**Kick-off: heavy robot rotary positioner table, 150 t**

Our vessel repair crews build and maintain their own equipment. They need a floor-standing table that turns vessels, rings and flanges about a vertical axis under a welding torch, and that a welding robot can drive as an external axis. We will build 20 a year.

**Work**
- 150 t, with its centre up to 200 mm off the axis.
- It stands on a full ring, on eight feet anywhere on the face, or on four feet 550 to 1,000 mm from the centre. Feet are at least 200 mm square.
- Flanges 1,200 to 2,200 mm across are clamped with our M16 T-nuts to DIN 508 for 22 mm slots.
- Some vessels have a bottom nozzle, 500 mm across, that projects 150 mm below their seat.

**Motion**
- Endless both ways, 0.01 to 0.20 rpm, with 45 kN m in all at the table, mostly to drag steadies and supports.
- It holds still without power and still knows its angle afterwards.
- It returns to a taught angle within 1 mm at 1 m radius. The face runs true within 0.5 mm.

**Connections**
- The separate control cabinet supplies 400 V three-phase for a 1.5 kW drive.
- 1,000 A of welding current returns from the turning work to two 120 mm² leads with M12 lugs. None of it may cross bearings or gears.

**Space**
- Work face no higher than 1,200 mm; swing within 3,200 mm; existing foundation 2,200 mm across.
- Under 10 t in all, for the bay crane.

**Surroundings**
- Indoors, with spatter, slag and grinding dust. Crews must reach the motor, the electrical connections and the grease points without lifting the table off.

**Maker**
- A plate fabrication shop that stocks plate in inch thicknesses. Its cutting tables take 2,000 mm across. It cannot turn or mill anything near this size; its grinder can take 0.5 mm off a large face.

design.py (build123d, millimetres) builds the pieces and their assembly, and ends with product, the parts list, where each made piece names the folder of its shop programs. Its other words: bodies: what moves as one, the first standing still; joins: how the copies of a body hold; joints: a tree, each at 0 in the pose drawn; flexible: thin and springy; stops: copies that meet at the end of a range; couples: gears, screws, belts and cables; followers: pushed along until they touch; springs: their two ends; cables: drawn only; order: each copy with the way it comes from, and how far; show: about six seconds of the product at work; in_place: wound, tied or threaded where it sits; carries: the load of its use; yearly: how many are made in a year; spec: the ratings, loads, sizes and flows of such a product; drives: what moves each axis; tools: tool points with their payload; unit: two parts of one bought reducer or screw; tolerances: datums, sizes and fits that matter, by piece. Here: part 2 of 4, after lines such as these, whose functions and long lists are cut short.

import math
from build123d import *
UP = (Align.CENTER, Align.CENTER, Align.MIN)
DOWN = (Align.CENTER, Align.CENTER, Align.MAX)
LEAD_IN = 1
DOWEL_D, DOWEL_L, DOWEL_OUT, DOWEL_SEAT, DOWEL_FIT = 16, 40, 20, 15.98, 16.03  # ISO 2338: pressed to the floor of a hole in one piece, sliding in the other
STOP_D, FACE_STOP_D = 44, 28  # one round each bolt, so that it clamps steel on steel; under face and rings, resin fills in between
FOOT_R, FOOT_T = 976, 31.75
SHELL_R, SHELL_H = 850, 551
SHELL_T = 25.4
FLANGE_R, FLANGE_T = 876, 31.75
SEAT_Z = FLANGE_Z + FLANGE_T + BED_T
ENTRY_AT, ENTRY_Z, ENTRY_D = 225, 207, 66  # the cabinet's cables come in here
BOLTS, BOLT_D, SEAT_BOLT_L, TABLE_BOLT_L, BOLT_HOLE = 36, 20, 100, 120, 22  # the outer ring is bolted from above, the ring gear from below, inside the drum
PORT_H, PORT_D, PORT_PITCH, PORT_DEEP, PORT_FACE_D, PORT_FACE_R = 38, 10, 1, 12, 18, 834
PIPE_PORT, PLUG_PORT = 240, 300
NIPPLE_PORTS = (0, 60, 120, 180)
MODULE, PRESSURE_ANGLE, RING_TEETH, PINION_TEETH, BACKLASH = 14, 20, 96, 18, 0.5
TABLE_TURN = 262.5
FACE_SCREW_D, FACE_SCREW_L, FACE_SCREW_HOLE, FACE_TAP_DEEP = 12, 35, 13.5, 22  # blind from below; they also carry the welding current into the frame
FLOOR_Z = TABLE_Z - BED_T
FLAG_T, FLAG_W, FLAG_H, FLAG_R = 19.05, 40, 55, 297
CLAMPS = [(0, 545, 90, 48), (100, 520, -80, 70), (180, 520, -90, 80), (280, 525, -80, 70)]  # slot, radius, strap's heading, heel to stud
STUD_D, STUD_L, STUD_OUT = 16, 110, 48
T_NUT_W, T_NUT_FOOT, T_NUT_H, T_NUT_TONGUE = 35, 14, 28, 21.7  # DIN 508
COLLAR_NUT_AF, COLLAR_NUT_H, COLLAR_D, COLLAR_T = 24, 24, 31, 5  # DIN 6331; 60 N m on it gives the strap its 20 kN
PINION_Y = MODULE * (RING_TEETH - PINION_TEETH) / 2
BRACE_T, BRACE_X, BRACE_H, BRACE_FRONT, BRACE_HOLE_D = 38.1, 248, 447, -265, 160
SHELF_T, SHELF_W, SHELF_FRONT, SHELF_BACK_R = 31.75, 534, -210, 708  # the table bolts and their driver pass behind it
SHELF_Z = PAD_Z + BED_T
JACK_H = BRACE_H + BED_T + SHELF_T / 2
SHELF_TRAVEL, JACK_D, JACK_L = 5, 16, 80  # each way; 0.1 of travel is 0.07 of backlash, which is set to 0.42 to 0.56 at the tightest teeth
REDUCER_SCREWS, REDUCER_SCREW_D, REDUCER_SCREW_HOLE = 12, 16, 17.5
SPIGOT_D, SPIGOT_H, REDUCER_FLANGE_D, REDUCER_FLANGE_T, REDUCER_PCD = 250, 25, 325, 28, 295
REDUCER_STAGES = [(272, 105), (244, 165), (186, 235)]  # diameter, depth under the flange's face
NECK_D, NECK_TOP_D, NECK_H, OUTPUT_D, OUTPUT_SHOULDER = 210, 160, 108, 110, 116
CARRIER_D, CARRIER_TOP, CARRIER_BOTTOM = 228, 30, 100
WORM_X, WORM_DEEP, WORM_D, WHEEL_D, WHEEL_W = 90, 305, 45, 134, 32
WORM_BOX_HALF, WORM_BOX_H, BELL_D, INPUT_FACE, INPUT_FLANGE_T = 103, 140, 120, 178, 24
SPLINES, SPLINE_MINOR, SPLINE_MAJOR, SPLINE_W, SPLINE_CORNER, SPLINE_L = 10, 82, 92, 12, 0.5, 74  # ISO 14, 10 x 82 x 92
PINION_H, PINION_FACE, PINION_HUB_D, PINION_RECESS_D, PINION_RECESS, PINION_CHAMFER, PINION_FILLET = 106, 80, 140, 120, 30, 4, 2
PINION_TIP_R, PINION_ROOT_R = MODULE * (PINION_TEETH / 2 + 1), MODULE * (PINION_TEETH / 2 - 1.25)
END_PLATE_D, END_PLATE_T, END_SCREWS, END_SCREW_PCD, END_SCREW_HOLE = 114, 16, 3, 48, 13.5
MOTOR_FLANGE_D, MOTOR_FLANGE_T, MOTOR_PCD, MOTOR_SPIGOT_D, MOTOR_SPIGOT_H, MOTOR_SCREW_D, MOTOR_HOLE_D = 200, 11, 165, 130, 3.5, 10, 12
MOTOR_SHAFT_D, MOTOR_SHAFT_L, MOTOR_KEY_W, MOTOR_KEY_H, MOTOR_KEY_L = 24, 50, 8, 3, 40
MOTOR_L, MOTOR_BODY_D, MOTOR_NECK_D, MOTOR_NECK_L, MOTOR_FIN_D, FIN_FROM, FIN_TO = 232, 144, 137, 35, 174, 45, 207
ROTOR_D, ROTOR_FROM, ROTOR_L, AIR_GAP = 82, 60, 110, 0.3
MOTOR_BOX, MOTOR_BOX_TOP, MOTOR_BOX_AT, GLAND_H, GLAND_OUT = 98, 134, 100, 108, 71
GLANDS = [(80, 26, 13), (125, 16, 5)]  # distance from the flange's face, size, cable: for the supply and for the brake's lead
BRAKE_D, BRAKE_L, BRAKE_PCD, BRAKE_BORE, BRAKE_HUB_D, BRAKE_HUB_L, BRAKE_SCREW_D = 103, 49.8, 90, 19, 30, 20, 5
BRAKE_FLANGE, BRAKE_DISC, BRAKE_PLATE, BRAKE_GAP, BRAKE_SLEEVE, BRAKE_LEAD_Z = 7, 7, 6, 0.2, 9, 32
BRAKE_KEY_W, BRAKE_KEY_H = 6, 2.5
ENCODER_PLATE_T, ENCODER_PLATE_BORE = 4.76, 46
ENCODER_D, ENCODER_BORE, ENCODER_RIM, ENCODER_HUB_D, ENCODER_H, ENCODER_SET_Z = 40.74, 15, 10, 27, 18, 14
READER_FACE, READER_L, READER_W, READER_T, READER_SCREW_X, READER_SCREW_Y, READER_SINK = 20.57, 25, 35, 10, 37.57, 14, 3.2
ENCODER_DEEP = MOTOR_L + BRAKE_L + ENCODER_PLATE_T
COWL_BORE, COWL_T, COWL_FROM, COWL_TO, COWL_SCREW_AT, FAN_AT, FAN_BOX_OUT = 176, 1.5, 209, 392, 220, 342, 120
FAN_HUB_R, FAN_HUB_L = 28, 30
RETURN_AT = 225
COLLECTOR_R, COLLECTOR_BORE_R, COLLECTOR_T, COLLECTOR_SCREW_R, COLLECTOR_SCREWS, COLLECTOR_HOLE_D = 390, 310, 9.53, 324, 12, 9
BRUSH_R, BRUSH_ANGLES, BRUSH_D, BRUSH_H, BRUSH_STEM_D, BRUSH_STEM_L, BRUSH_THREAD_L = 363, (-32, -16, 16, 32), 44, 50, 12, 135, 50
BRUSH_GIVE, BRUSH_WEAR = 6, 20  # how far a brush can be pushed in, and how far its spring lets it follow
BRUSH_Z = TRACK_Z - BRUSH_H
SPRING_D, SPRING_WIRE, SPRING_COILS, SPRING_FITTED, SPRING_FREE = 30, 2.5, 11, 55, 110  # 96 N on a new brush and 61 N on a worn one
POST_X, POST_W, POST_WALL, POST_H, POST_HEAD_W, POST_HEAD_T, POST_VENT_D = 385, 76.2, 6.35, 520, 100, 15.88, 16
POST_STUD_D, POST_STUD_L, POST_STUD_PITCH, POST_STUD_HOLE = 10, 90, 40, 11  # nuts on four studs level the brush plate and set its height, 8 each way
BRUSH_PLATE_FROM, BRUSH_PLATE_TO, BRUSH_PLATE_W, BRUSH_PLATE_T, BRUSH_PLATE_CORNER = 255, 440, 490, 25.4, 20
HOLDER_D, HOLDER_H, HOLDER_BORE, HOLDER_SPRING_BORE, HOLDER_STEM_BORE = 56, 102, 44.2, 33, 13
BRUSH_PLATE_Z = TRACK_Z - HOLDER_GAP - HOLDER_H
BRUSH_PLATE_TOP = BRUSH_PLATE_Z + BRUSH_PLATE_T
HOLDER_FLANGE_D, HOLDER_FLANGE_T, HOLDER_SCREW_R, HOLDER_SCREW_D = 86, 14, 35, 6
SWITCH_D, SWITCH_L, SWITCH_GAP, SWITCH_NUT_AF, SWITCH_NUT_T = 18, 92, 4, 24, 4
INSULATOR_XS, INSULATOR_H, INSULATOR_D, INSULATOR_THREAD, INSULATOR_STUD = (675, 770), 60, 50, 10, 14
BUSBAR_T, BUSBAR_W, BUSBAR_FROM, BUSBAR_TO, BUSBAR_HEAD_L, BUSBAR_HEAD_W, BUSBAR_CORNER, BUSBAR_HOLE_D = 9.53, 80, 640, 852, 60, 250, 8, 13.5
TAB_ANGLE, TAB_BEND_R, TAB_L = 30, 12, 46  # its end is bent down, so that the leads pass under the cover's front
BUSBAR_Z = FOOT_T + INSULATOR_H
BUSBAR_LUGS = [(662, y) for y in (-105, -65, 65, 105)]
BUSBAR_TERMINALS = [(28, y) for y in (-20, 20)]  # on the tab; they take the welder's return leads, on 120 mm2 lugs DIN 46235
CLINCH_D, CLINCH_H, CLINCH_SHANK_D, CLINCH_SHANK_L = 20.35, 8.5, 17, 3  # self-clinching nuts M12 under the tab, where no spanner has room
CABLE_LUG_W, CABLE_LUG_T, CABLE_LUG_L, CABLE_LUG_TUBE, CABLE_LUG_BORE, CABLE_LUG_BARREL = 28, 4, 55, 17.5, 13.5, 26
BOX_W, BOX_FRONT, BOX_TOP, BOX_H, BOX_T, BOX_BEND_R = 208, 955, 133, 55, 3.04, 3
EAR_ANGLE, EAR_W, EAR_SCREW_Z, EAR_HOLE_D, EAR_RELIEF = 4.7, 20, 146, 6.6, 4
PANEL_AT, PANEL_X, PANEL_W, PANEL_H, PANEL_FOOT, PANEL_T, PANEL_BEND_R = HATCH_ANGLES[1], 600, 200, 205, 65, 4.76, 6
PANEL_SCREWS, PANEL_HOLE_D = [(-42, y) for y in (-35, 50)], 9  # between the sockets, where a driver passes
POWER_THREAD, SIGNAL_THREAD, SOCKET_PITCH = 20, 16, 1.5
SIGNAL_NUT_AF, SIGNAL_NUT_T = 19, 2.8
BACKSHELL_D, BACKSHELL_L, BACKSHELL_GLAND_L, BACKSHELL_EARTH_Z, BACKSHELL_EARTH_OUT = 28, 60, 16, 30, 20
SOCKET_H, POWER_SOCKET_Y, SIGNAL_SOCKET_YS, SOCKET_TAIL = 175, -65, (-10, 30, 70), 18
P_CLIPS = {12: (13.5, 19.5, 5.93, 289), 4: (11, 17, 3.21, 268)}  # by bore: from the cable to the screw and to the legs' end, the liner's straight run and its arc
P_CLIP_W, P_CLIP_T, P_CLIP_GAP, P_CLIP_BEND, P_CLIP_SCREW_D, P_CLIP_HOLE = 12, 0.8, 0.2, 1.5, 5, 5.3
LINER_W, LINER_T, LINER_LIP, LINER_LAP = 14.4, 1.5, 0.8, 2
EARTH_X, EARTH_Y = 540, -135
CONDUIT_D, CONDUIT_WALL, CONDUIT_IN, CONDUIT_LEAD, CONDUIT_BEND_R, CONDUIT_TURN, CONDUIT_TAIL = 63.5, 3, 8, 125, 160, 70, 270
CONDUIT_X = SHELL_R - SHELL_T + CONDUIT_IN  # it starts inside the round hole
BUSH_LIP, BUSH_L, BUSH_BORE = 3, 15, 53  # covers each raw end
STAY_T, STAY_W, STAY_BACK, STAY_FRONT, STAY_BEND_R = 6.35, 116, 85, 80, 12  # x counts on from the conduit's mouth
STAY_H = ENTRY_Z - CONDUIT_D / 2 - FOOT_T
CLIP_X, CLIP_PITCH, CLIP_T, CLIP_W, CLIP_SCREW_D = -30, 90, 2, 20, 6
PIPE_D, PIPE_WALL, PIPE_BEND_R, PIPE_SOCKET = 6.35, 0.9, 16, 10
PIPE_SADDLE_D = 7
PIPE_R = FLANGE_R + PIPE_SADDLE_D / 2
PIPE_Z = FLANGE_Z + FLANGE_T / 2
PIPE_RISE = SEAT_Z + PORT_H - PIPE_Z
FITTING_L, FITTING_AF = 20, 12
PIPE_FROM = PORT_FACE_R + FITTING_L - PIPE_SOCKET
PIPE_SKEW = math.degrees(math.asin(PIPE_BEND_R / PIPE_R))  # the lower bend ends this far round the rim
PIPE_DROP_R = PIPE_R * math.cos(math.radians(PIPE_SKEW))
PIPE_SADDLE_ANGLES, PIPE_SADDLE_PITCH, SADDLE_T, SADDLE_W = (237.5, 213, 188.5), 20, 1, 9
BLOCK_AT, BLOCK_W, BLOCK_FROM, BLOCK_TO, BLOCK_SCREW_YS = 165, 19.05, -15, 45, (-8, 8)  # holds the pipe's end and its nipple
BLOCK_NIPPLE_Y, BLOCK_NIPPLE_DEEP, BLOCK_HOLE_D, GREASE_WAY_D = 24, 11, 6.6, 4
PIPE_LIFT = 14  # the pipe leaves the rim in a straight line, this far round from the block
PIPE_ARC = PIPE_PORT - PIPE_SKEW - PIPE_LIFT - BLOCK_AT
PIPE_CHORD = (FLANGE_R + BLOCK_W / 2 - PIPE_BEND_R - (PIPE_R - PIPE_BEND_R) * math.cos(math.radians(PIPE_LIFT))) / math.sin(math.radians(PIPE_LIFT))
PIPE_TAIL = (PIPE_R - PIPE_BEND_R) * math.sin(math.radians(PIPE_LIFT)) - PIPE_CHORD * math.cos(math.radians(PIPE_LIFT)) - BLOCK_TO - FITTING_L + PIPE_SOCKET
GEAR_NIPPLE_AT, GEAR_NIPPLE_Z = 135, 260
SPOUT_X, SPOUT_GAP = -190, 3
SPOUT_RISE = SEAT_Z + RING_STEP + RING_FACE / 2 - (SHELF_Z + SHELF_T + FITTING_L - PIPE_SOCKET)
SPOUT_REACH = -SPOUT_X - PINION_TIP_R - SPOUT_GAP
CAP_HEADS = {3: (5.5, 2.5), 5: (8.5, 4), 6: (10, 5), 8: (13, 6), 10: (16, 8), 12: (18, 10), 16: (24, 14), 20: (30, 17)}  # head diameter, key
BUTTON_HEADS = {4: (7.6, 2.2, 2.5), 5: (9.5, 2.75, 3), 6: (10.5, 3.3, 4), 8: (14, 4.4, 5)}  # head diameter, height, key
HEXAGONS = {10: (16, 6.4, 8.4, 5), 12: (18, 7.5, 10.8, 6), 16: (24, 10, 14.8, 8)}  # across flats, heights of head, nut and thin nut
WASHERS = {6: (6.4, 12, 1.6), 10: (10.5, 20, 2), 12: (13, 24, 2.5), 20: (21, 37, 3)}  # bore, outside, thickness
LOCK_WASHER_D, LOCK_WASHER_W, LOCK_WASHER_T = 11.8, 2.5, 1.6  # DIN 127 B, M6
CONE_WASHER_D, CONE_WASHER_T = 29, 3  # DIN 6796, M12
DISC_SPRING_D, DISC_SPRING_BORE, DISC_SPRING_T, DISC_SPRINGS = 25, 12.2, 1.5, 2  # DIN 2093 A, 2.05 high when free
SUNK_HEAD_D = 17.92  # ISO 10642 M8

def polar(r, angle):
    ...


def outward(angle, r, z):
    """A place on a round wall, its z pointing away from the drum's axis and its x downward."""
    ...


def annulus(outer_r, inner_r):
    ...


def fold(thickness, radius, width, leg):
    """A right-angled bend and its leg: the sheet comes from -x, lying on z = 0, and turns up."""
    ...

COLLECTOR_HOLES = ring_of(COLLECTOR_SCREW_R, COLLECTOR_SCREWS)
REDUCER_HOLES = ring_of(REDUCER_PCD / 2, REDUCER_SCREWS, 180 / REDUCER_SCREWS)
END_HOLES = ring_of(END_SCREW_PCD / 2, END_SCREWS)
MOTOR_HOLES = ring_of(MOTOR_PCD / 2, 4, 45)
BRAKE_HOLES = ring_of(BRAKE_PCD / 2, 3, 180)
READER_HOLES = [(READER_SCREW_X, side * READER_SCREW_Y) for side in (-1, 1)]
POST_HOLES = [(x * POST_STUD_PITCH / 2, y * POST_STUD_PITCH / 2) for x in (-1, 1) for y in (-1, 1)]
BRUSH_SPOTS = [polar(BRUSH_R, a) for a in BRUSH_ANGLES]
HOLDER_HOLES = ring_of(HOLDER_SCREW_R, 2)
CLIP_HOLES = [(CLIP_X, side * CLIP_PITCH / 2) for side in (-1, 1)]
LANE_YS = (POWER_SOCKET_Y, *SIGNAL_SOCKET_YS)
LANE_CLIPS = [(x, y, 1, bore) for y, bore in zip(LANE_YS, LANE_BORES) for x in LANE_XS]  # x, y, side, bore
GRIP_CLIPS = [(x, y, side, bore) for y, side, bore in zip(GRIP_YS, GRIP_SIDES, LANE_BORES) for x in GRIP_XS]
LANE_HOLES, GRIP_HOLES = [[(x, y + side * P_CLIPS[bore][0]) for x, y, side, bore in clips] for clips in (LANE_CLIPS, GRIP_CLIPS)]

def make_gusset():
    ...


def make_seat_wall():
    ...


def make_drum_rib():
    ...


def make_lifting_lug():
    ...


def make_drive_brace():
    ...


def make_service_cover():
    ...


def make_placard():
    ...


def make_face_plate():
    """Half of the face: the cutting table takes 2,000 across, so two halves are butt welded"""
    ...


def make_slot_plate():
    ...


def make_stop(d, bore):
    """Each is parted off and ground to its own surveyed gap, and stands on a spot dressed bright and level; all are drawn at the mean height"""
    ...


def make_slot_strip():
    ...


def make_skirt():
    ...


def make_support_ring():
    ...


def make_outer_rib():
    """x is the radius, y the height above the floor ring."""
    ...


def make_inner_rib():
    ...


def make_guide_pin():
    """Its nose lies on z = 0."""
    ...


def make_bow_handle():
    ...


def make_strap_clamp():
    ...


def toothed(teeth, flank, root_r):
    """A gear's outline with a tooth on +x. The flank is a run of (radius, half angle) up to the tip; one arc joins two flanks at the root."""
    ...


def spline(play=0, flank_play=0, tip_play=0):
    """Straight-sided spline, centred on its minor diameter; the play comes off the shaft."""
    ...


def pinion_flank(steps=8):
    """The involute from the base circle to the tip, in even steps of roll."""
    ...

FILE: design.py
def make_pinion():
    with BuildPart() as pinion:
        with BuildSketch(Plane.XY.offset(PINION_H)):
            add(toothed(PINION_TEETH, pinion_flank(), PINION_ROOT_R))
        extrude(amount=-PINION_FACE)
        Cylinder(PINION_HUB_D / 2, PINION_H, align=UP)
        with Locations((0, 0, PINION_H)):
            Hole(PINION_RECESS_D / 2, PINION_RECESS)
        rounds = pinion.edges().filter_by(GeomType.CIRCLE).filter_by(lambda edge: edge.is_closed)
        fillet(rounds.filter_by_position(Axis.Z, 1, PINION_H - 1), PINION_FILLET)
        with BuildSketch(Plane.XZ):  # leads the teeth into mesh as the bearing is lowered
            Polygon((PINION_TIP_R - PINION_CHAMFER - 1, PINION_H + 1), (PINION_TIP_R + 1, PINION_H - PINION_CHAMFER - 1), (PINION_TIP_R + 1, PINION_H + 1), align=None)
        revolve(axis=Axis.Z, mode=Mode.SUBTRACT)
        Cone(SPLINE_MINOR / 2 + LEAD_IN, SPLINE_MINOR / 2 - 1, LEAD_IN + 1, align=UP, mode=Mode.SUBTRACT)
        extrude(spline(), PINION_H, mode=Mode.SUBTRACT)
    return pinion.part


def make_end_plate():
    with BuildPart() as plate:
        Cylinder(END_PLATE_D / 2, END_PLATE_T, align=UP)
        chamfer(plate.edges().filter_by(GeomType.CIRCLE), LEAD_IN)
        with Locations(*END_HOLES):
            Hole(END_SCREW_HOLE / 2)
    return plate.part


INPUT_PLANE = Plane(origin=(WORM_X, -INPUT_FACE, -WORM_DEEP), x_dir=(-1, 0, 0), z_dir=(0, 1, 0))  # the motor's face on the reducer
WORM_FROM, WORM_L = 12, INPUT_FACE + WORM_BOX_HALF - 15
SUN_FOOT = WORM_DEEP + 45


def make_reducer_housing():
    """The flange's face lies on z = 0; three planetary stages hang under it, and the worm box under them."""
    with BuildPart() as housing:
        Cylinder(SPIGOT_D / 2 - 0.03, SPIGOT_H, align=UP)
        chamfer(housing.edges().group_by(Axis.Z)[-1], LEAD_IN)
        with Locations((0, 0, SPIGOT_H)):
            Cone(NECK_D / 2, NECK_TOP_D / 2, NECK_H - SPIGOT_H, align=UP)
        Cylinder(REDUCER_FLANGE_D / 2, REDUCER_FLANGE_T, align=DOWN)
        for d, deep in REDUCER_STAGES:
            Cylinder(d / 2, deep, align=DOWN)
            with Locations((0, 0, -deep)), PolarLocations(d / 2 - 10, 10, 18):
                Cylinder(6.5, 8, align=DOWN)  # heads of the stage's tie screws
        with BuildSketch(Plane.XY.offset(-WORM_DEEP)):
            with Locations((20, 0)):
                RectangleRounded(2 * WORM_BOX_HALF + 40, 2 * WORM_BOX_HALF, 25)
        extrude(amount=WORM_BOX_H / 2, both=True)
        with Locations(INPUT_PLANE):
            Cylinder(BELL_D / 2, INPUT_FACE - WORM_BOX_HALF + 30, align=UP)
            Cylinder(MOTOR_FLANGE_D / 2, INPUT_FLANGE_T, align=UP)
            Cylinder(MOTOR_SPIGOT_D / 2 + 0.02, MOTOR_SPIGOT_H + 1, align=UP, mode=Mode.SUBTRACT)
            Cylinder(MOTOR_SHAFT_D / 2 + MOTOR_KEY_H + 2, WORM_FROM, align=UP, mode=Mode.SUBTRACT)
            with Locations((0, 0, WORM_FROM - 0.1)):
                Cylinder(WORM_D / 2 + 0.1, WORM_L - WORM_FROM + 0.2, align=UP, mode=Mode.SUBTRACT)
            with Locations(*MOTOR_HOLES):
                Cylinder(MOTOR_SCREW_D / 2, INPUT_FLANGE_T, align=UP, mode=Mode.SUBTRACT)
        with Locations(*[outward(0, WORM_BOX_HALF + 40, z - WORM_DEEP) for z in (-45, 45)]):
            Cylinder(11, 8, align=UP)  # oil plugs, toward the nearer hatch
        with Locations((0, 0, NECK_H)):
            Cylinder(OUTPUT_D / 2 + 0.1, NECK_H + CARRIER_TOP, align=DOWN, mode=Mode.SUBTRACT)
        with Locations((0, 0, 0.1 - CARRIER_TOP)):
            Cylinder(CARRIER_D / 2 + 1, CARRIER_BOTTOM - CARRIER_TOP + 0.2, align=DOWN, mode=Mode.SUBTRACT)
        Cylinder(WORM_D / 2 + 0.1, SUN_FOOT + 0.1, align=DOWN, mode=Mode.SUBTRACT)
        with Locations((0, 0, -WORM_DEEP)):
            Cylinder(WHEEL_D / 2 + 3, WHEEL_W + 0.2, mode=Mode.SUBTRACT)
        with Locations(*REDUCER_HOLES):
            Cylinder(REDUCER_SCREW_D / 2, REDUCER_FLANGE_T, align=DOWN, mode=Mode.SUBTRACT)
    return housing.part


def make_reducer_output():
    with BuildPart() as output:
        with Locations((0, 0, -CARRIER_BOTTOM)):
            Cylinder(CARRIER_D / 2, CARRIER_BOTTOM - CARRIER_TOP, align=UP)  # last planet carrier
            Cylinder(OUTPUT_D / 2, CARRIER_BOTTOM + OUTPUT_SHOULDER, align=UP)
        with BuildSketch(Plane.XY.offset(OUTPUT_SHOULDER)):
            add(spline(0.025, 0.06, 0.4))
        extrude(amount=SPLINE_L)
        with Locations((0, 0, OUTPUT_SHOULDER + SPLINE_L)), Locations(*END_HOLES):
            Hole(12 / 2, 26)
    return output.part


def make_reducer_wheel():
    with BuildPart() as wheel:
        with Locations((0, 0, -SUN_FOOT)):
            Cylinder(WORM_D / 2, SUN_FOOT - CARRIER_BOTTOM - 0.5, align=UP)  # sun shaft of the planetary stages
        with Locations((0, 0, -WORM_DEEP)):
            Cylinder(WHEEL_D / 2, WHEEL_W)
    return wheel.part


def make_reducer_worm():
    """The origin lies on the motor's face."""
    with BuildPart() as worm:
        with Locations((0, 0, WORM_FROM)):
            Cylinder(WORM_D / 2, WORM_L - WORM_FROM, align=UP)
        Cylinder(MOTOR_SHAFT_D / 2 + 0.01, MOTOR_SHAFT_L + 2, align=UP, mode=Mode.SUBTRACT)
        Box(MOTOR_KEY_W + 0.02, MOTOR_SHAFT_D / 2 + MOTOR_KEY_H + 0.3, MOTOR_SHAFT_L + 2, align=(Align.CENTER, Align.MIN, Align.MIN), mode=Mode.SUBTRACT)
    return worm.part


COWL_SCREWS = [outward(a, COWL_BORE / 2 + COWL_T, -COWL_SCREW_AT) for a in range(0, 360, 90)]
BRAKE_PLANE = Plane(origin=(0, 0, -MOTOR_L), x_dir=(1, 0, 0), z_dir=(0, 0, -1))  # on the motor's rear shield


def make_motor_stator():
    """Housing, stator and end shields: the flange's face lies on z = 0, the terminal box faces +y."""
    with BuildPart() as stator:
        Cylinder(MOTOR_NECK_D / 2, MOTOR_NECK_L, align=DOWN)
        with Locations((0, 0, -MOTOR_NECK_L)):
            Cylinder(MOTOR_BODY_D / 2, MOTOR_L - MOTOR_NECK_L, align=DOWN)
        with Locations(*COWL_SCREWS):
            Cylinder(8, 21, align=DOWN)  # pads for the cowl
            Hole(6 / 2, COWL_T + 14)
        Cylinder(COWL_BORE / 2 - 0.03, MOTOR_L, align=DOWN, mode=Mode.INTERSECT)
        Cylinder(MOTOR_FLANGE_D / 2, MOTOR_FLANGE_T, align=DOWN)
        Cylinder(MOTOR_SPIGOT_D / 2, MOTOR_SPIGOT_H, align=UP)
        with BuildSketch(Plane.XY.offset(-FIN_FROM)):  # fins, with lanes to the flange screws
            with Locations(*[Rot(0, 0, quarter + a) for quarter in range(0, 360, 90) for a in range(-30, 31, 10)]):
                Rectangle(MOTOR_FIN_D / 2, 3, align=(Align.MIN, Align.CENTER))
        extrude(amount=FIN_FROM - FIN_TO)
        with Locations((0, MOTOR_BOX_TOP, -MOTOR_BOX_AT)):
            Box(MOTOR_BOX, MOTOR_BOX_TOP / 2, MOTOR_BOX, align=(Align.CENTER, Align.MAX, Align.CENTER))
            Box(MOTOR_BOX + 4, 8, MOTOR_BOX + 4, align=(Align.CENTER, Align.MAX, Align.CENTER))
        for at, size, cable in GLANDS:
            with Locations(Pos(GLAND_OUT, GLAND_H, -at) * Rot(0, 90, 0)):
                Cylinder(size / 2, GLAND_OUT - MOTOR_BOX / 2, align=DOWN)
                Hole(cable / 2 + 0.1, GLAND_OUT - MOTOR_BOX / 2)
        with Locations(*MOTOR_HOLES):
            Hole(MOTOR_HOLE_D / 2, MOTOR_FLANGE_T)
        Hole(MOTOR_SHAFT_D / 2 + 1.1)
        with Locations((0, 0, 1 - ROTOR_FROM)):
            Cylinder(ROTOR_D / 2 + AIR_GAP, ROTOR_L + 2, align=DOWN, mode=Mode.SUBTRACT)
        with Locations(BRAKE_PLANE), Locations(*BRAKE_HOLES):
            Hole(BRAKE_SCREW_D / 2, 15)
    return stator.part


def make_motor_rotor():
    with BuildPart() as rotor:
        with Locations((0, 0, MOTOR_SHAFT_L)):
            Cylinder(MOTOR_SHAFT_D / 2, MOTOR_SHAFT_L, align=DOWN)
        with Locations((0, 0, -ENCODER_DEEP - ENCODER_H - 2)):
            Cylinder(ENCODER_BORE / 2, ENCODER_H + 2, align=UP)
        chamfer(rotor.edges().group_by(Axis.Z)[0] + rotor.edges().group_by(Axis.Z)[-1], LEAD_IN)
        Cylinder(MOTOR_SHAFT_D / 2 + 1, MOTOR_L + BRAKE_FLANGE + BRAKE_GAP / 2, align=DOWN)
        Cylinder(BRAKE_BORE / 2 + 0.01, ENCODER_DEEP, align=DOWN)
        with Locations((0, 0, -ROTOR_FROM)):
            Cylinder(ROTOR_D / 2, ROTOR_L, align=DOWN)
        with Locations((0, 0, MOTOR_SHAFT_L / 2)):
            Box(MOTOR_KEY_W, MOTOR_SHAFT_D / 2 + MOTOR_KEY_H, MOTOR_KEY_L, align=(Align.CENTER, Align.MIN, Align.CENTER))
        with Locations(BRAKE_PLANE.offset(BRAKE_FLANGE + BRAKE_HUB_L / 2)):
            Box(BRAKE_KEY_W, BRAKE_BORE / 2 + BRAKE_KEY_H, BRAKE_HUB_L - 5, align=(Align.CENTER, Align.MIN, Align.CENTER))
    return rotor.part


def make_brake_body():
    coil = BRAKE_FLANGE + BRAKE_DISC + BRAKE_PLATE + BRAKE_GAP
    with BuildPart() as body:
        with Locations((0, 0, coil)):
            Cylinder(BRAKE_D / 2, BRAKE_L - coil, align=UP)
        chamfer(body.edges().group_by(Axis.Z)[-1], 1.5)
        Cylinder(BRAKE_D / 2, BRAKE_FLANGE, align=UP)
        with Locations(*BRAKE_HOLES):
            Cylinder(BRAKE_SLEEVE / 2, coil, align=UP)
            Hole(5.3 / 2)
        Hole(BRAKE_HUB_D / 2 + 0.5)
        with Locations(outward(0, BRAKE_D / 2, BRAKE_LEAD_Z)):
            Hole(2.6, 4)  # the coil's lead leaves here
    return body.part


def make_brake_armature():
    with BuildPart() as armature:
        extrude(annulus(BRAKE_D / 2 - 0.5, BRAKE_HUB_D / 2 + 0.5), BRAKE_PLATE)
        with Locations(*BRAKE_HOLES):
            Hole(BRAKE_SLEEVE / 2 + 0.2)
    return armature.part


def make_brake_disc():
    with BuildPart() as disc:
        Cylinder((BRAKE_PCD - BRAKE_SLEEVE) / 2 - 1, BRAKE_DISC, align=UP)
        Cylinder(BRAKE_HUB_D / 2, BRAKE_HUB_L, align=UP)
        Hole(BRAKE_BORE / 2)
        Box(BRAKE_KEY_W, BRAKE_BORE / 2 + BRAKE_KEY_H + 0.3, BRAKE_HUB_L, align=(Align.CENTER, Align.MIN, Align.MIN), mode=Mode.SUBTRACT)
    return disc.part


def make_encoder_plate():
    with BuildPart() as plate:
        extrude(annulus(BRAKE_D / 2 + 4, ENCODER_PLATE_BORE / 2), ENCODER_PLATE_T)
        with Locations(*BRAKE_HOLES):
            Hole(5.5 / 2)
        with Locations(*READER_HOLES):
            Hole(3 / 2)
    return plate.part


def make_encoder_ring():
    with BuildPart() as ring:
        Cylinder(ENCODER_D / 2, ENCODER_RIM, align=UP)
        Cylinder(ENCODER_HUB_D / 2, ENCODER_H, align=UP)
        chamfer(ring.edges().group_by(Axis.Z)[-1], 0.5)
        Hole(ENCODER_BORE / 2)
        with Locations(*[outward(a, 0, ENCODER_SET_Z) for a in (90, 180)]):
            Cylinder(4 / 2, ENCODER_HUB_D, align=UP, mode=Mode.SUBTRACT)
    return ring.part


def make_encoder_reader():
    with BuildPart() as reader:
        with Locations((READER_FACE, 0, 0)):
            Box(READER_L, READER_W, READER_T, align=(Align.MIN, Align.CENTER, Align.MIN))
        fillet(reader.edges().filter_by(Axis.Z), 1.5)
        for wide, deep in ((3.4, READER_T), (5.8, READER_SINK)):  # slots, to set the air gap
            with BuildSketch(Plane.XY.offset(READER_T)):
                with Locations(*READER_HOLES):
                    SlotCenterToCenter(2, wide)
            extrude(amount=-deep, mode=Mode.SUBTRACT)
        with Locations(outward(0, READER_FACE + READER_L, READER_T / 2)):
            Cylinder(3.5, 4, align=UP)  # the cable's sleeve
    return reader.part


def make_fan_cowl():
    """In the motor's coordinates."""
    outer = COWL_BORE / 2 + COWL_T
    with BuildPart() as cowl:
        with Locations((0, 0, -COWL_FROM)):
            Cylinder(outer, COWL_TO - COWL_FROM, align=DOWN)
        with Locations(outward(0, FAN_BOX_OUT, -FAN_AT)):
            Box(50, 50, FAN_BOX_OUT / 2, align=DOWN)  # terminal box
            Hole(2.6, 8)
        with Locations(*[outward(0, outer + 2, -z) for z in (MOTOR_L + BRAKE_LEAD_Z, ENCODER_DEEP + READER_T / 2)]):
            Cylinder(7, 6, align=DOWN)  # grommets for the brake and encoder leads
            Hole(3, 8)
        with Locations((0, 0, -COWL_FROM)):
            Cylinder(COWL_BORE / 2, COWL_TO - COWL_FROM - COWL_T, align=DOWN, mode=Mode.SUBTRACT)
        with BuildSketch(Plane.XY.offset(-COWL_TO)):  # air grille
            for r in range(38, 83, 11):
                add(annulus(r + 3.5, r - 3.5))
            with PolarLocations(0, 3):
                Rectangle(COWL_BORE, 8, mode=Mode.SUBTRACT)
        extrude(amount=COWL_T, mode=Mode.SUBTRACT)
        with Locations((0, 0, -COWL_TO)):
            Cylinder(FAN_HUB_R, COWL_TO - FAN_AT - FAN_HUB_L / 2, align=UP)  # the fan's motor
        with Locations(*COWL_SCREWS):
            Hole(6.6 / 2, 2 * COWL_T)
    return cowl.part


def make_fan_impeller():
    with BuildPart() as impeller:
        Cylinder(FAN_HUB_R, FAN_HUB_L)
        with PolarLocations(53, 7):
            Box(58, 26, 2, rotation=(35, 0, 0))
    return impeller.part


# ---------------------------------------------------------------- Welding return and electrics


def make_collector_ring():
    """Its track is the top face as made; it hangs upside down under the table."""
    with BuildPart() as ring:
        extrude(annulus(COLLECTOR_R, COLLECTOR_BORE_R), COLLECTOR_T)
        with Locations((0, 0, COLLECTOR_T)), Locations(*COLLECTOR_HOLES):
            CounterSinkHole(COLLECTOR_HOLE_D / 2, SUNK_HEAD_D / 2, counter_sink_angle=90)
    return ring.part


def make_brush_plate():
    with BuildPart() as plate:
        with BuildSketch():
            with Locations(((BRUSH_PLATE_FROM + BRUSH_PLATE_TO) / 2, 0)):
                RectangleRounded(BRUSH_PLATE_TO - BRUSH_PLATE_FROM, BRUSH_PLATE_W, BRUSH_PLATE_CORNER)
        extrude(amount=BRUSH_PLATE_T)
        with Locations(*BRUSH_SPOTS):
            Hole((HOLDER_D + 0.5) / 2)
            with Locations(*HOLDER_HOLES):
                Hole(6.6 / 2)
        with Locations((FLAG_R, 0)):
            Hole((SWITCH_D + 0.5) / 2)
        with Locations((POST_X, 0)), Locations(*POST_HOLES):
            Hole(POST_STUD_HOLE / 2)
    return plate.part


HOLDER_STOP = BRUSH_Z - BRUSH_GIVE - BRUSH_PLATE_Z
HOLDER_FLOOR = BRUSH_Z - SPRING_FITTED - BRUSH_PLATE_Z
STOP_NUT_Z = BRUSH_PLATE_Z - HOLDER_FLANGE_T - BRUSH_WEAR - HEXAGONS[BRUSH_STEM_D][2]  # keeps the brush in its holder


def make_brush_holder():
    """Its flange lies under the brush plate: with two screws out it drops clear, brush and all, while the table stays on."""
    with BuildPart() as holder:
        Cylinder(HOLDER_D / 2, HOLDER_H, align=UP)
        Cylinder(HOLDER_FLANGE_D / 2, HOLDER_FLANGE_T, align=DOWN)
        chamfer(holder.edges().group_by(Axis.Z)[0], LEAD_IN)
        with Locations(*HOLDER_HOLES):
            Hole(HOLDER_SCREW_D / 2, HOLDER_FLANGE_T)
        with Locations((0, 0, HOLDER_H)):
            Hole(HOLDER_BORE / 2, HOLDER_H - HOLDER_STOP)
            Hole(HOLDER_SPRING_BORE / 2, HOLDER_H - HOLDER_FLOOR)
            Hole(HOLDER_STEM_BORE / 2)
        chamfer(holder.edges().group_by(Axis.Z)[-1], LEAD_IN)
    return holder.part


def make_brush():
    with BuildPart() as brush:
        Cylinder(BRUSH_D / 2, BRUSH_H, align=UP)
        Cylinder(BRUSH_STEM_D / 2, BRUSH_STEM_L, align=DOWN)
        chamfer(brush.edges().group_by(Axis.Z)[0] + brush.edges().group_by(Axis.Z)[-1], LEAD_IN)
    return brush.part


def make_brush_spring():
    with BuildPart() as spring:
        extrude(annulus(SPRING_D / 2, SPRING_D / 2 - SPRING_WIRE), SPRING_FITTED)
    return spring.part


def make_lug(screw, width, thickness, length, tube, bore, barrel):
    """A crimped ring terminal: the palm lies on z = 0 and the cable leaves along +x."""
    with BuildPart() as lug:
        with BuildSketch():
            Circle(width / 2)
            Rectangle(width / 2 + 1, width, align=(Align.MIN, Align.CENTER))
            Circle(WASHERS[screw][0] / 2, mode=Mode.SUBTRACT)
        extrude(amount=thickness)
        with BuildSketch(Plane.YZ.offset(width / 2 + 1)):
            Rectangle(width, thickness, align=(Align.CENTER, Align.MIN))
        with BuildSketch(Plane.YZ.offset(length - barrel)):
            Rectangle(tube + 1, tube + 1, align=(Align.CENTER, Align.MIN))
        loft()
        with Locations(outward(0, length - barrel, (tube + 1) / 2)):
            Cylinder(tube / 2, barrel, align=UP)
            Cylinder(bore / 2, barrel, align=UP, mode=Mode.SUBTRACT)
    return lug.part


TAB = Pos(BUSBAR_TO, 0, -TAB_BEND_R) * Rot(0, TAB_ANGLE, 0) * Pos(0, 0, TAB_BEND_R)  # the underside of the busbar's bent end


def busbar_outline(more=0):
    """The busbar as far as its bend, or so much further in the flat."""
    with BuildSketch() as sketch:
        with Locations((BUSBAR_FROM, 0)):
            Rectangle(BUSBAR_TO + more - BUSBAR_FROM, BUSBAR_W, align=(Align.MIN, Align.CENTER))
            Rectangle(BUSBAR_HEAD_L, BUSBAR_HEAD_W, align=(Align.MIN, Align.CENTER))
        fillet(sketch.vertices().filter_by(lambda corner: corner.X != BUSBAR_TO), BUSBAR_CORNER)
        with Locations(*BUSBAR_LUGS):
            Circle(BUSBAR_HOLE_D / 2, mode=Mode.SUBTRACT)
        with Locations(*[(x, 0) for x in INSULATOR_XS]):
            Circle(11 / 2, mode=Mode.SUBTRACT)
    return sketch.sketch


def make_busbar():
    with BuildPart() as bar:
        extrude(busbar_outline(), BUSBAR_T)
        with BuildSketch(Plane.YZ.offset(BUSBAR_TO)):
            Rectangle(BUSBAR_W, BUSBAR_T, align=(Align.CENTER, Align.MIN))
        revolve(axis=Axis((BUSBAR_TO, 0, -TAB_BEND_R), (0, 1, 0)), revolution_arc=TAB_ANGLE)
        with BuildSketch(Plane(TAB)) as tab:
            Rectangle(TAB_L, BUSBAR_W, align=(Align.MIN, Align.CENTER))
            fillet(tab.vertices().group_by(Axis.X)[-1], BUSBAR_CORNER)
            with Locations(*BUSBAR_TERMINALS):
                Circle(CLINCH_SHANK_D / 2, mode=Mode.SUBTRACT)
        extrude(amount=BUSBAR_T)
    return bar.part


def make_insulator():
    with BuildPart() as insulator:
        with BuildSketch():
            RegularPolygon(INSULATOR_D / 2, 6, major_radius=False)
        extrude(amount=INSULATOR_H)
        with Locations((0, 0, INSULATOR_H / 2)):
            Torus(INSULATOR_D / 2 + 12, 18, mode=Mode.SUBTRACT)
        Cylinder(INSULATOR_THREAD / 2, INSULATOR_STUD, align=DOWN)
        with Locations((0, 0, INSULATOR_H)):
            Hole(INSULATOR_THREAD / 2, 20)
    return insulator.part


BOX_BEND = BOX_BEND_R + BOX_T
BOX_BACK = SHELL_R + 0.5  # radius of the cover's back edge; under a foot, its sides bear on the shell
BOX_SIDE_FROM = math.ceil(math.sqrt(BOX_BACK**2 - (BOX_W / 2 - BOX_BEND) ** 2))


def box_top():
    """The terminal cover's top between its bends."""
    with BuildSketch() as top:
        with Locations((BOX_SIDE_FROM, 0)):
            Rectangle(BOX_FRONT - BOX_BEND - BOX_SIDE_FROM, BOX_W - 2 * BOX_BEND, align=(Align.MIN, Align.CENTER))
        Circle(BOX_BACK, mode=Mode.SUBTRACT)
        for side in (-1, 1):
            with Locations(Rot(0, 0, side * EAR_ANGLE) * Pos(SHELL_R + BOX_BEND, 0)):
                Rectangle(20, EAR_W, align=(Align.MAX, Align.CENTER), mode=Mode.SUBTRACT)
                with Locations(*[(EAR_RELIEF, y * (EAR_W + EAR_RELIEF) / 2) for y in (-1, 1)]):
                    Rectangle(20, EAR_RELIEF, align=(Align.MAX, Align.CENTER), mode=Mode.SUBTRACT)
    return top.sketch


def make_terminal_cover():
    """Open underneath, where the welder's leads come in; x counts from the drum's axis and its top lies on z = 0."""
    side_l, ear_h = BOX_FRONT - BOX_BEND - BOX_SIDE_FROM, EAR_SCREW_Z - BOX_TOP
    with BuildPart() as cover:
        extrude(box_top(), -BOX_T)
        with Locations(Pos(BOX_FRONT - BOX_BEND, 0) * Rot(180, 0, 0)):
            add(fold(BOX_T, BOX_BEND_R, BOX_W - 2 * BOX_BEND, BOX_H))
        for side in (-1, 1):
            with Locations(Pos(BOX_SIDE_FROM + side_l / 2, side * (BOX_W / 2 - BOX_BEND)) * Rot(0, 0, side * 90) * Rot(180, 0, 0)):
                add(fold(BOX_T, BOX_BEND_R, side_l, BOX_H))
            with Locations(Rot(0, 0, side * EAR_ANGLE) * Pos(SHELL_R + BOX_BEND, 0, -BOX_T) * Rot(0, 0, 180)):
                add(fold(BOX_T, BOX_BEND_R, EAR_W, ear_h + BOX_T))
            with Locations(outward(side * EAR_ANGLE, SHELL_R, ear_h)):
                Cylinder(EAR_W / 2, BOX_T, align=UP)
                Hole(EAR_HOLE_D / 2, BOX_T)
    return cover.part


def make_socket_panel():
    """Its front lies on x = 0 and its foot on z = 0."""
    bend = PANEL_BEND_R + PANEL_T
    with BuildPart() as panel:
        with Locations((-bend, 0, 0)):
            Box(PANEL_FOOT - bend, PANEL_W, PANEL_T, align=(Align.MAX, Align.CENTER, Align.MIN))
            add(fold(PANEL_T, PANEL_BEND_R, PANEL_W, PANEL_H))
        with Locations(*PANEL_SCREWS):
            Hole(PANEL_HOLE_D / 2, PANEL_T)
        with Locations(Plane.YZ):
            with Locations((POWER_SOCKET_Y, SOCKET_H)):
                Hole(POWER_THREAD / 2, PANEL_T)
            with Locations(*[(y, SOCKET_H) for y in SIGNAL_SOCKET_YS]):
                Hole(SIGNAL_THREAD / 2, PANEL_T)
    return panel.part


def make_socket(thread, across, barrel, out, poles, key=0):
    """A round socket that screws into the panel, coded by its poles and the angle of its key; its seat lies on z = 0."""
    with BuildPart() as socket:
        with BuildSketch():
            RegularPolygon(across / 2, 6, major_radius=False)
        extrude(amount=4)
        Cylinder(barrel / 2, out, align=UP)
        Cylinder(thread / 2, SOCKET_TAIL, align=DOWN)
        with BuildSketch(Plane.XY.offset(out)):
            add(annulus(barrel / 2 - 2, barrel / 2 - 3.5))
            with Locations(Rot(0, 0, key) * Pos(barrel / 2 - 3.5, 0)):
                Rectangle(1.5, 1.2)  # keyway
            with PolarLocations(barrel / 6, poles, 180 / poles):
                Circle(barrel / 40)
        extrude(amount=-8, mode=Mode.SUBTRACT)
    return socket.part

def make_backshell():
    """Closes the back of the power socket and grips its cable; its mouth lies on z = 0."""
    with BuildPart() as shell:
        Cylinder(BACKSHELL_D / 2, BACKSHELL_L - BACKSHELL_GLAND_L, align=UP)
        with BuildSketch(Plane.XY.offset(BACKSHELL_L)):
            RegularPolygon(24 / 2, 6, major_radius=False)  # gland nut
        extrude(amount=-BACKSHELL_GLAND_L)
        with Locations(outward(90, BACKSHELL_EARTH_OUT, BACKSHELL_EARTH_Z)):
            Cylinder(5, BACKSHELL_EARTH_OUT, align=DOWN)  # earth terminal
            Hole(2.3, 5)
        Cylinder(POWER_THREAD / 2, SOCKET_TAIL, align=UP, mode=Mode.SUBTRACT)
        Hole(GLANDS[0][2] / 2 + 0.1)
    return shell.part


def make_conduit():
    """Leads the cabinet's cables from the round hole, over the busbar, to the sockets; it starts along -x."""
    with BuildPart() as conduit:
        with BuildLine() as path:
            lead = Line((0, 0), (-CONDUIT_LEAD, 0))
            bend = JernArc(lead @ 1, lead % 1, CONDUIT_BEND_R, CONDUIT_TURN)
            Line(bend @ 1, bend @ 1 + (bend % 1) * CONDUIT_TAIL)
        with BuildSketch(Plane.YZ):
            add(annulus(CONDUIT_D / 2, CONDUIT_D / 2 - CONDUIT_WALL))
        sweep(path=path.line)
    return conduit.part


def make_conduit_bush():
    """Its lip lies on z = 0."""
    with BuildPart() as bush:
        Cylinder(CONDUIT_D / 2, BUSH_LIP, align=UP)
        Cylinder(CONDUIT_D / 2 - CONDUIT_WALL, BUSH_L, align=DOWN)
        Hole(BUSH_BORE / 2)
        fillet(bush.edges().group_by(Axis.Z)[-1], BUSH_LIP - 1)
        chamfer(bush.edges().group_by(Axis.Z)[0], LEAD_IN / 2)
    return bush.part


def make_conduit_stay():
    """Its top lies on z = 0, and its leg stands on the foot plate."""
    root = STAY_BEND_R + STAY_T - STAY_BACK
    with BuildPart() as stay:
        with Locations((root, 0)):
            Box(STAY_FRONT - root, STAY_W, STAY_T, align=(Align.MIN, Align.CENTER, Align.MAX))
            with Locations(Rot(0, 180, 0)):
                add(fold(STAY_T, STAY_BEND_R, STAY_W, STAY_H))
        with Locations(*CLIP_HOLES):
            Hole(CLIP_SCREW_D / 2, STAY_T)
        with Locations(*GRIP_HOLES):
            Hole(P_CLIP_SCREW_D / 2, STAY_T)
    return stay.part


def make_home_switch():
    """Its sensing face lies on z = 0."""
    with BuildPart() as switch:
        Cylinder(SWITCH_D / 2, SWITCH_L, align=DOWN)
        Cylinder(4, SWITCH_L + 10, align=DOWN)
    return switch.part


def make_saddle(d, pitch, thickness=SADDLE_T, width=SADDLE_W, hole=4.5):
    """Two-hole saddle clip; the pipe runs along y."""
    with BuildPart() as saddle:
        with BuildSketch(Plane.XZ):
            Rectangle(pitch + width, thickness, align=(Align.CENTER, Align.MIN))
            for r, mode in ((d / 2 + thickness, Mode.ADD), (d / 2, Mode.SUBTRACT)):
                Rectangle(2 * r, d / 2, align=(Align.CENTER, Align.MIN), mode=mode)
                with Locations((0, d / 2)):
                    Circle(r, mode=mode)
            Rectangle(2 * pitch, d, align=(Align.CENTER, Align.MAX), mode=Mode.SUBTRACT)
        extrude(amount=width / 2, both=True)
        with GridLocations(pitch, 0, 2, 1):
            Hole(hole / 2)
    return saddle.part


def clip_axis(bore):
    """How high a P-clip holds its cable."""
    return bore / 2 + LINER_T + P_CLIP_T


def make_p_clip_band(bore):
    """Drawn closed: the cable runs along y, and the screw stands at +x."""
    screw, end = P_CLIPS[bore][:2]
    axis, upper = clip_axis(bore), 1.5 * P_CLIP_T + P_CLIP_GAP
    loop_r, bend_r = axis - P_CLIP_T / 2, P_CLIP_BEND + P_CLIP_T / 2
    fall = math.degrees(math.asin((axis - upper - bend_r) / (loop_r + bend_r)))
    bend_x = polar(loop_r + bend_r, fall)[0]
    with BuildPart() as band:
        with BuildLine(Plane.XZ) as path:
            Line((end, P_CLIP_T / 2), (0, P_CLIP_T / 2))
            CenterArc((0, axis), loop_r, -90, -270 - fall)
            CenterArc((bend_x, upper + bend_r), bend_r, 180 - fall, 90 + fall)
            Line((bend_x, upper), (end, upper))
        with BuildSketch(Plane(origin=(end, 0, P_CLIP_T / 2), x_dir=(0, 1, 0), z_dir=(-1, 0, 0))):
            Rectangle(P_CLIP_W, P_CLIP_T)
        sweep(path=path.line)
        with Locations((screw, 0)):
            Hole(P_CLIP_HOLE / 2)
        fillet(band.edges().filter_by(Axis.Z).group_by(Axis.X)[-1], 0.4 * P_CLIP_W)
    return band.part


def make_p_clip_liner(bore):
    """A rubber channel over the band's edges; its bore is 0.5 to 1 under the cable that it squeezes."""
    run, arc = P_CLIPS[bore][2:]
    with BuildPart() as liner:
        with BuildSketch(Plane.YZ) as channel:
            with Locations((0, -LINER_LIP)):
                Rectangle(LINER_W, LINER_LIP + P_CLIP_T + LINER_T, align=(Align.CENTER, Align.MIN))
            with Locations((0, P_CLIP_T / 2)):
                Rectangle(P_CLIP_W + 0.1, P_CLIP_T + 0.1, mode=Mode.SUBTRACT)
            Rectangle(P_CLIP_W - 2 * LINER_LAP, LINER_LIP, align=(Align.CENTER, Align.MAX), mode=Mode.SUBTRACT)
        extrude(amount=run)
        revolve(channel.sketch, axis=Axis((0, 0, clip_axis(bore)), (0, 1, 0)), revolution_arc=arc)
        split(bisect_by=Plane.XY)  # the screw presses the lips flat
    return liner.part


# ---------------------------------------------------------------- Lubrication


def make_grease_pipe():
    """The origin lies on the drum's axis at the height of the rim; it starts along +x, at the bearing's port."""
    rise, b = PIPE_RISE, PIPE_BEND_R
    with BuildPart() as pipe:
        with BuildLine() as path:
            lead = Line((PIPE_FROM, 0, rise), (PIPE_DROP_R - b, 0, rise))
            down = TangentArc(lead @ 1, (PIPE_DROP_R, 0, rise - b), tangent=lead % 1)
            drop = Line(down @ 1, (PIPE_DROP_R, 0, b))
            along = Vector(*polar(1, -90 - PIPE_SKEW))
            side = TangentArc(drop @ 1, Vector(PIPE_DROP_R, 0) + along * b, tangent=drop % 1)
            rim = JernArc(side @ 1, along, PIPE_R, -PIPE_ARC)
            chord = Line(rim @ 1, rim @ 1 + (rim % 1) * PIPE_CHORD)
            back = JernArc(chord @ 1, chord % 1, b, -PIPE_LIFT)
            Line(back @ 1, back @ 1 + (back % 1) * PIPE_TAIL)
        with BuildSketch(Plane(origin=lead @ 0, z_dir=(1, 0, 0))):
            add(annulus(PIPE_D / 2, PIPE_D / 2 - PIPE_WALL))
        sweep(path=path.line)
    return pipe.part


def make_grease_spout():
    """Rises from its fitting on the shelf and lays grease on the pinion's teeth."""
    with BuildPart() as spout:
        with BuildLine(Plane.XZ) as path:
            FilletPolyline((0, 0), (0, SPOUT_RISE), (SPOUT_REACH, SPOUT_RISE), radius=PIPE_BEND_R)
        with BuildSketch():
            add(annulus(PIPE_D / 2, PIPE_D / 2 - PIPE_WALL))
        sweep(path=path.line)
    return spout.part


def make_pipe_fitting():
    """Cutting-ring fitting, M10 x 1 to 1/4 inch tube."""
    with BuildPart() as fitting:
        with BuildSketch():
            RegularPolygon(FITTING_AF / 2, 6, major_radius=False)
        extrude(amount=FITTING_L)
        Cylinder(PORT_D / 2, 8, align=DOWN)
        with Locations((0, 0, FITTING_L)):
            Hole(PIPE_D / 2, PIPE_SOCKET)
        Hole(GREASE_WAY_D / 2)
    return fitting.part


BLOCK_INLET, BLOCK_NIPPLE = Pos(0, BLOCK_TO, BLOCK_W / 2) * Rot(-90, 0, 0), Pos(0, BLOCK_NIPPLE_Y, BLOCK_W)


def make_nipple_block():
    """Its back lies on z = 0, and the pipe comes in along y."""
    with BuildPart() as block:
        with Locations((0, BLOCK_FROM)):
            Box(BLOCK_W, BLOCK_TO - BLOCK_FROM, BLOCK_W, align=(Align.CENTER, Align.MIN, Align.MIN))
        with Locations(*[(0, y) for y in BLOCK_SCREW_YS]):
            Hole(BLOCK_HOLE_D / 2)
        with Locations(BLOCK_NIPPLE):
            Hole(PORT_D / 2, BLOCK_NIPPLE_DEEP)
        with Locations(BLOCK_INLET):
            Hole(PORT_D / 2, PORT_DEEP)
            Hole(GREASE_WAY_D / 2, BLOCK_TO - BLOCK_NIPPLE_Y)
    return block.part


def make_grease_nipple():
    with BuildPart() as nipple:
        with BuildSketch(Plane.XZ):
            Polygon((0, -5.5), (4.4, -5.5), (5, -4.9), (5, 0), (3, 0), (3, 3), (2.45, 4.4), (2.45, 5.8), (3.25, 6.8), (3.25, 7.9), (1.6, 10.5), (0, 10.5), align=None)
        revolve(axis=Axis.Z)
        with BuildSketch():
            RegularPolygon(11 / 2, 6, major_radius=False, rotation=30)
        extrude(amount=3)
    return nipple.part


# ---------------------------------------------------------------- Standard fasteners


def hex_socket(key, top, deep):
    with BuildPart() as socket:
        with BuildSketch(Plane.XY.offset(top)):
            RegularPolygon(key / 2, 6, major_radius=False)
        extrude(amount=-deep)
    return socket.part


def make_rod(d, length):
    with BuildPart() as rod:
        Cylinder(d / 2, length, align=DOWN)
        chamfer(rod.edges().group_by(Axis.Z)[0], min(0.6, 0.12 * d))
    return rod.part


def make_cap_screw(d, length):
    head, key = CAP_HEADS[d]
    with BuildPart() as screw:
        add(make_rod(d, length))
        Cylinder(head / 2, d, align=UP)
        chamfer(screw.edges().group_by(Axis.Z)[-1], d / 10)
        add(hex_socket(key, d, 0.55 * d), mode=Mode.SUBTRACT)
    return screw.part


def make_button_screw(d, length):
    head, high, key = BUTTON_HEADS[d]
    with BuildPart() as screw:
        with BuildSketch(Plane.XZ):
            with BuildLine():
                Polyline((0.35 * d + 0.2, high), (0, high), (0, 0), (head / 2, 0), (head / 2, 0.15 * high))
                RadiusArc((head / 2, 0.15 * high), (0.35 * d + 0.2, high), -0.6 * head)
            make_face()
        revolve(axis=Axis.Z)
        add(make_rod(d, length))
        add(hex_socket(key, high, 0.6 * high), mode=Mode.SUBTRACT)
    return screw.part


def make_sunk_screw(d, length):
    with BuildPart() as screw:
        add(make_rod(d, length))
        Cone(d / 2, SUNK_HEAD_D / 2, (SUNK_HEAD_D - d) / 2, align=DOWN)
        add(hex_socket(5, 0, 3.5), mode=Mode.SUBTRACT)
    return screw.part


def make_set_screw(d, length):
    with BuildPart() as screw:
        add(make_rod(d, length))
        add(hex_socket(d / 2, 0, 0.39 * length), mode=Mode.SUBTRACT)
    return screw.part


def make_hex_bolt(d, length):
    with BuildPart() as bolt:
        with BuildSketch():
            RegularPolygon(HEXAGONS[d][0] / 2, 6, major_radius=False)
        extrude(amount=HEXAGONS[d][1])
        add(make_rod(d, length))
    return bolt.part


def make_nut(d, across, high):
    with BuildPart() as nut:
        with BuildSketch():
            RegularPolygon(across / 2, 6, major_radius=False)
            Circle(d / 2, mode=Mode.SUBTRACT)
        extrude(amount=high)
    return nut.part


def make_clinch_nut():
    """Its body stands on z = 0; its knurled shank is pressed into the copper, which flows into a groove behind the knurl"""
    with BuildPart() as nut:
        Cylinder(CLINCH_D / 2, CLINCH_H, align=UP)
        Cylinder(CLINCH_SHANK_D / 2, CLINCH_SHANK_L, align=DOWN)
        chamfer(nut.edges().group_by(Axis.Z)[0] + nut.edges().group_by(Axis.Z)[-1], LEAD_IN / 2)
        Hole(12 / 2)
    return nut.part


def make_washer(d):
    bore, outside, thickness = WASHERS[d]
    with BuildPart() as washer:
        extrude(annulus(outside / 2, bore / 2), thickness)
    return washer.part


def make_lock_washer():
    """As it lies under the tightened screw."""
    with BuildPart() as washer:
        extrude(annulus(LOCK_WASHER_D / 2, LOCK_WASHER_D / 2 - LOCK_WASHER_W), LOCK_WASHER_T)
        with Locations(Pos(LOCK_WASHER_D / 2, 0, LOCK_WASHER_T / 2) * Rot(30, 0, 0)):
            Box(LOCK_WASHER_D / 2, 0.4, 4 * LOCK_WASHER_T, mode=Mode.SUBTRACT)
    return washer.part


def make_cone_washer():
    """Pressed flat; it keeps a copper joint tight as it warms and cools."""
    with BuildPart() as washer:
        extrude(annulus(CONE_WASHER_D / 2, WASHERS[12][0] / 2), CONE_WASHER_T)
    return washer.part


def make_disc_spring():
    """Pressed flat: two, nested, hold a brush's lug with 7.6 kN, and follow it by 0.55 as the copper settles."""
    with BuildPart() as spring:
        extrude(annulus(DISC_SPRING_D / 2, DISC_SPRING_BORE / 2), DISC_SPRING_T)
    return spring.part


def make_dowel():
    with BuildPart() as dowel:
        Cylinder(DOWEL_D / 2, DOWEL_L, align=UP)
        chamfer(dowel.edges().filter_by(GeomType.CIRCLE), DOWEL_D / 10)
    return dowel.part


def make_t_nut():
    """Its shoulders lie on z = 0 and it slides along x."""
    with BuildPart() as nut:
        Box(T_NUT_W, T_NUT_W, T_NUT_FOOT, align=DOWN)
        chamfer(nut.edges().group_by(Axis.Z)[0].filter_by(Axis.X), 2)
        Box(T_NUT_W, T_NUT_TONGUE, T_NUT_H - T_NUT_FOOT, align=UP)
        Hole(STUD_D / 2)
    return nut.part


def make_collar_nut():
    with BuildPart() as nut:
        add(make_nut(STUD_D, COLLAR_NUT_AF, COLLAR_NUT_H))
        extrude(annulus(COLLAR_D / 2, STUD_D / 2), COLLAR_T)
    return nut.part


# ---------------------------------------------------------------- Places

FLIP = Rot(180, 0, 0)
TABLE = Rot(0, 0, TABLE_TURN)
DRIVE = Pos(0, PINION_Y)
REDUCER = DRIVE * Pos(0, 0, SHELF_Z)
OUTPUT = REDUCER * Rot(0, 0, 90 + (TABLE_TURN - 90) * RING_TEETH / PINION_TEETH)
END_PLATE = OUTPUT * Pos(0, 0, OUTPUT_SHOULDER + PINION_H - PINION_RECESS)
MOTOR = REDUCER * INPUT_PLANE.location
BRAKE = MOTOR * BRAKE_PLANE.location
ENCODER = BRAKE * Pos(0, 0, BRAKE_L + ENCODER_PLATE_T)
RETURN = Rot(0, 0, RETURN_AT)
PANEL = Rot(0, 0, PANEL_AT)
BRUSHES = [RETURN * Pos(*spot) for spot in BRUSH_SPOTS]
BRUSH_LUGS = [brush * Pos(0, 0, STOP_NUT_Z) * FLIP for brush in BRUSHES]
BRUSH_DISCS = [lug * Pos(0, 0, CABLE_LUG_T + WASHERS[BRUSH_STEM_D][2]) for lug in BRUSH_LUGS]
BRUSH_NUTS = [discs * Pos(0, 0, DISC_SPRINGS * DISC_SPRING_T) for discs in BRUSH_DISCS]
POST_STUDS = [RETURN * Pos(POST_X + x, y) for x, y in POST_HOLES]
SETTING_SEATS = [stud * seat for seat in (Pos(0, 0, BRUSH_PLATE_Z) * FLIP, Pos(0, 0, BRUSH_PLATE_TOP)) for stud in POST_STUDS]
BAR_LUGS = [RETURN * Pos(*spot, BUSBAR_Z + BUSBAR_T) * Rot(0, 0, 180) for spot in BUSBAR_LUGS]
BAR_HOLES = [RETURN * Pos(*spot, BUSBAR_Z) for spot in BUSBAR_LUGS]
TERMINALS = [RETURN * Pos(0, 0, BUSBAR_Z) * TAB * Pos(*spot, BUSBAR_T) for spot in BUSBAR_TERMINALS]
BAR_BOLTS = [*[place * Pos(0, 0, BUSBAR_T + CABLE_LUG_T) for place in BAR_HOLES], *[place * Pos(0, 0, CONE_WASHER_T) for place in TERMINALS]]
BAR_NUTS = [place * FLIP for place in BAR_HOLES]
CLINCH_NUTS = [place * Pos(0, 0, -BUSBAR_T) * FLIP for place in TERMINALS]
HOLDER_SCREWS = [brush * Pos(*spot, BRUSH_PLATE_TOP) for brush in BRUSHES for spot in HOLDER_HOLES]
CONDUIT = RETURN * Pos(CONDUIT_X, 0, ENTRY_Z)
STAY = CONDUIT * Pos(-CONDUIT_LEAD, -CONDUIT_BEND_R) * Rot(0, 0, 180 + CONDUIT_TURN) * Pos(CONDUIT_TAIL, -CONDUIT_BEND_R, -CONDUIT_D / 2)
CONDUIT_ENDS = [CONDUIT * outward(0, 0, 0), STAY * outward(0, 0, CONDUIT_D / 2)]
JACKS = [DRIVE * Pos(side * BRACE_X, 0) * outward(270, -BRACE_FRONT, FOOT_T + JACK_H) for side in (-1, 1)]
SPOUT = DRIVE * Pos(SPOUT_X, 0, SHELF_Z + SHELF_T)
GEAR_NIPPLE = outward(GEAR_NIPPLE_AT, SHELL_R, GEAR_NIPPLE_Z)
HOSE_ENDS = [SPOUT * Pos(0, 0, -SHELF_T) * FLIP, GEAR_NIPPLE * Pos(0, 0, -SHELL_T) * FLIP]
SWITCH = RETURN * Pos(FLAG_R, 0, FLOOR_Z - FLAG_H - SWITCH_GAP)
SOCKETS = [PANEL * Pos(0, y) * outward(0, PANEL_X, FOOT_T + SOCKET_H) for y in LANE_YS]
CLIPS = [(base * Location((x, y), 90 * side), bore) for base, clips in ((PANEL * Pos(0, 0, FOOT_T), LANE_CLIPS), (STAY, GRIP_CLIPS)) for x, y, side, bore in clips]
POWER_CLIPS, SIGNAL_CLIPS = [[place for place, bore in CLIPS if bore == size] for size in P_CLIPS]
RIM_SADDLES = [outward(a, FLANGE_R, PIPE_Z) for a in PIPE_SADDLE_ANGLES]
PORTS = {a: outward(a, PORT_FACE_R, SEAT_Z + PORT_H) for a in (PIPE_PORT, PLUG_PORT, *NIPPLE_PORTS)}
BLOCK = outward(BLOCK_AT, FLANGE_R, PIPE_Z)
EARTH = PANEL * Pos(EARTH_X, EARTH_Y, FOOT_T) * Rot(0, 0, 180)
STUDS = [TABLE * Rot(0, 0, slot) * Pos(r, 0) for slot, r, _, _ in CLAMPS]
MOTOR_BOLTS = [MOTOR * Pos(*spot, -MOTOR_FLANGE_T) * FLIP for spot in MOTOR_HOLES]
SOCKET_BACKS = [place * Pos(0, 0, -PANEL_T) * FLIP for place in SOCKETS]

if __name__ == "__main__":
    gusset, drum_rib, lifting_lug, brace, placard, service_cover = make_gusset(), make_drum_rib(), make_lifting_lug(), make_drive_brace(), make_placard(), make_service_cover()
    face_plate, slot_plate, slot_strip, skirt, support_ring = make_face_plate(), make_slot_plate(), make_slot_strip(), make_skirt(), make_support_ring()
    outer_rib, inner_rib, strap, t_nut, collar_nut, stud = make_outer_rib(), make_inner_rib(), make_strap_clamp(), make_t_nut(), make_collar_nut(), make_rod(STUD_D, STUD_L)
    holder, brush, spring, insulator = make_brush_holder(), make_brush(), make_brush_spring(), make_insulator()
    cable_lug = make_lug(12, CABLE_LUG_W, CABLE_LUG_T, CABLE_LUG_L, CABLE_LUG_TUBE, CABLE_LUG_BORE, CABLE_LUG_BARREL)
    dowel, nipple, fitting, conduit_bush = make_dowel(), make_grease_nipple(), make_pipe_fitting(), make_conduit_bush()
    seat_wall, guide_pin, handle, signal_nut = make_seat_wall(), make_guide_pin(), make_bow_handle(), make_nut(SIGNAL_THREAD, SIGNAL_NUT_AF, SIGNAL_NUT_T)
    pipe_saddle = make_saddle(PIPE_SADDLE_D, PIPE_SADDLE_PITCH)
    (power_band, power_liner), (signal_band, signal_liner) = [(make_p_clip_band(bore), make_p_clip_liner(bore)) for bore in P_CLIPS]
    jack_screw, lug_bolt, clinch_nut = make_hex_bolt(JACK_D, JACK_L), make_hex_bolt(12, 35), make_clinch_nut()
    sunk_screw, set_screw = make_sunk_screw(8, 25), make_set_screw(4, 6)
    bolt_stop, face_stop = make_stop(STOP_D, BOLT_HOLE), make_stop(FACE_STOP_D, FACE_SCREW_HOLE)
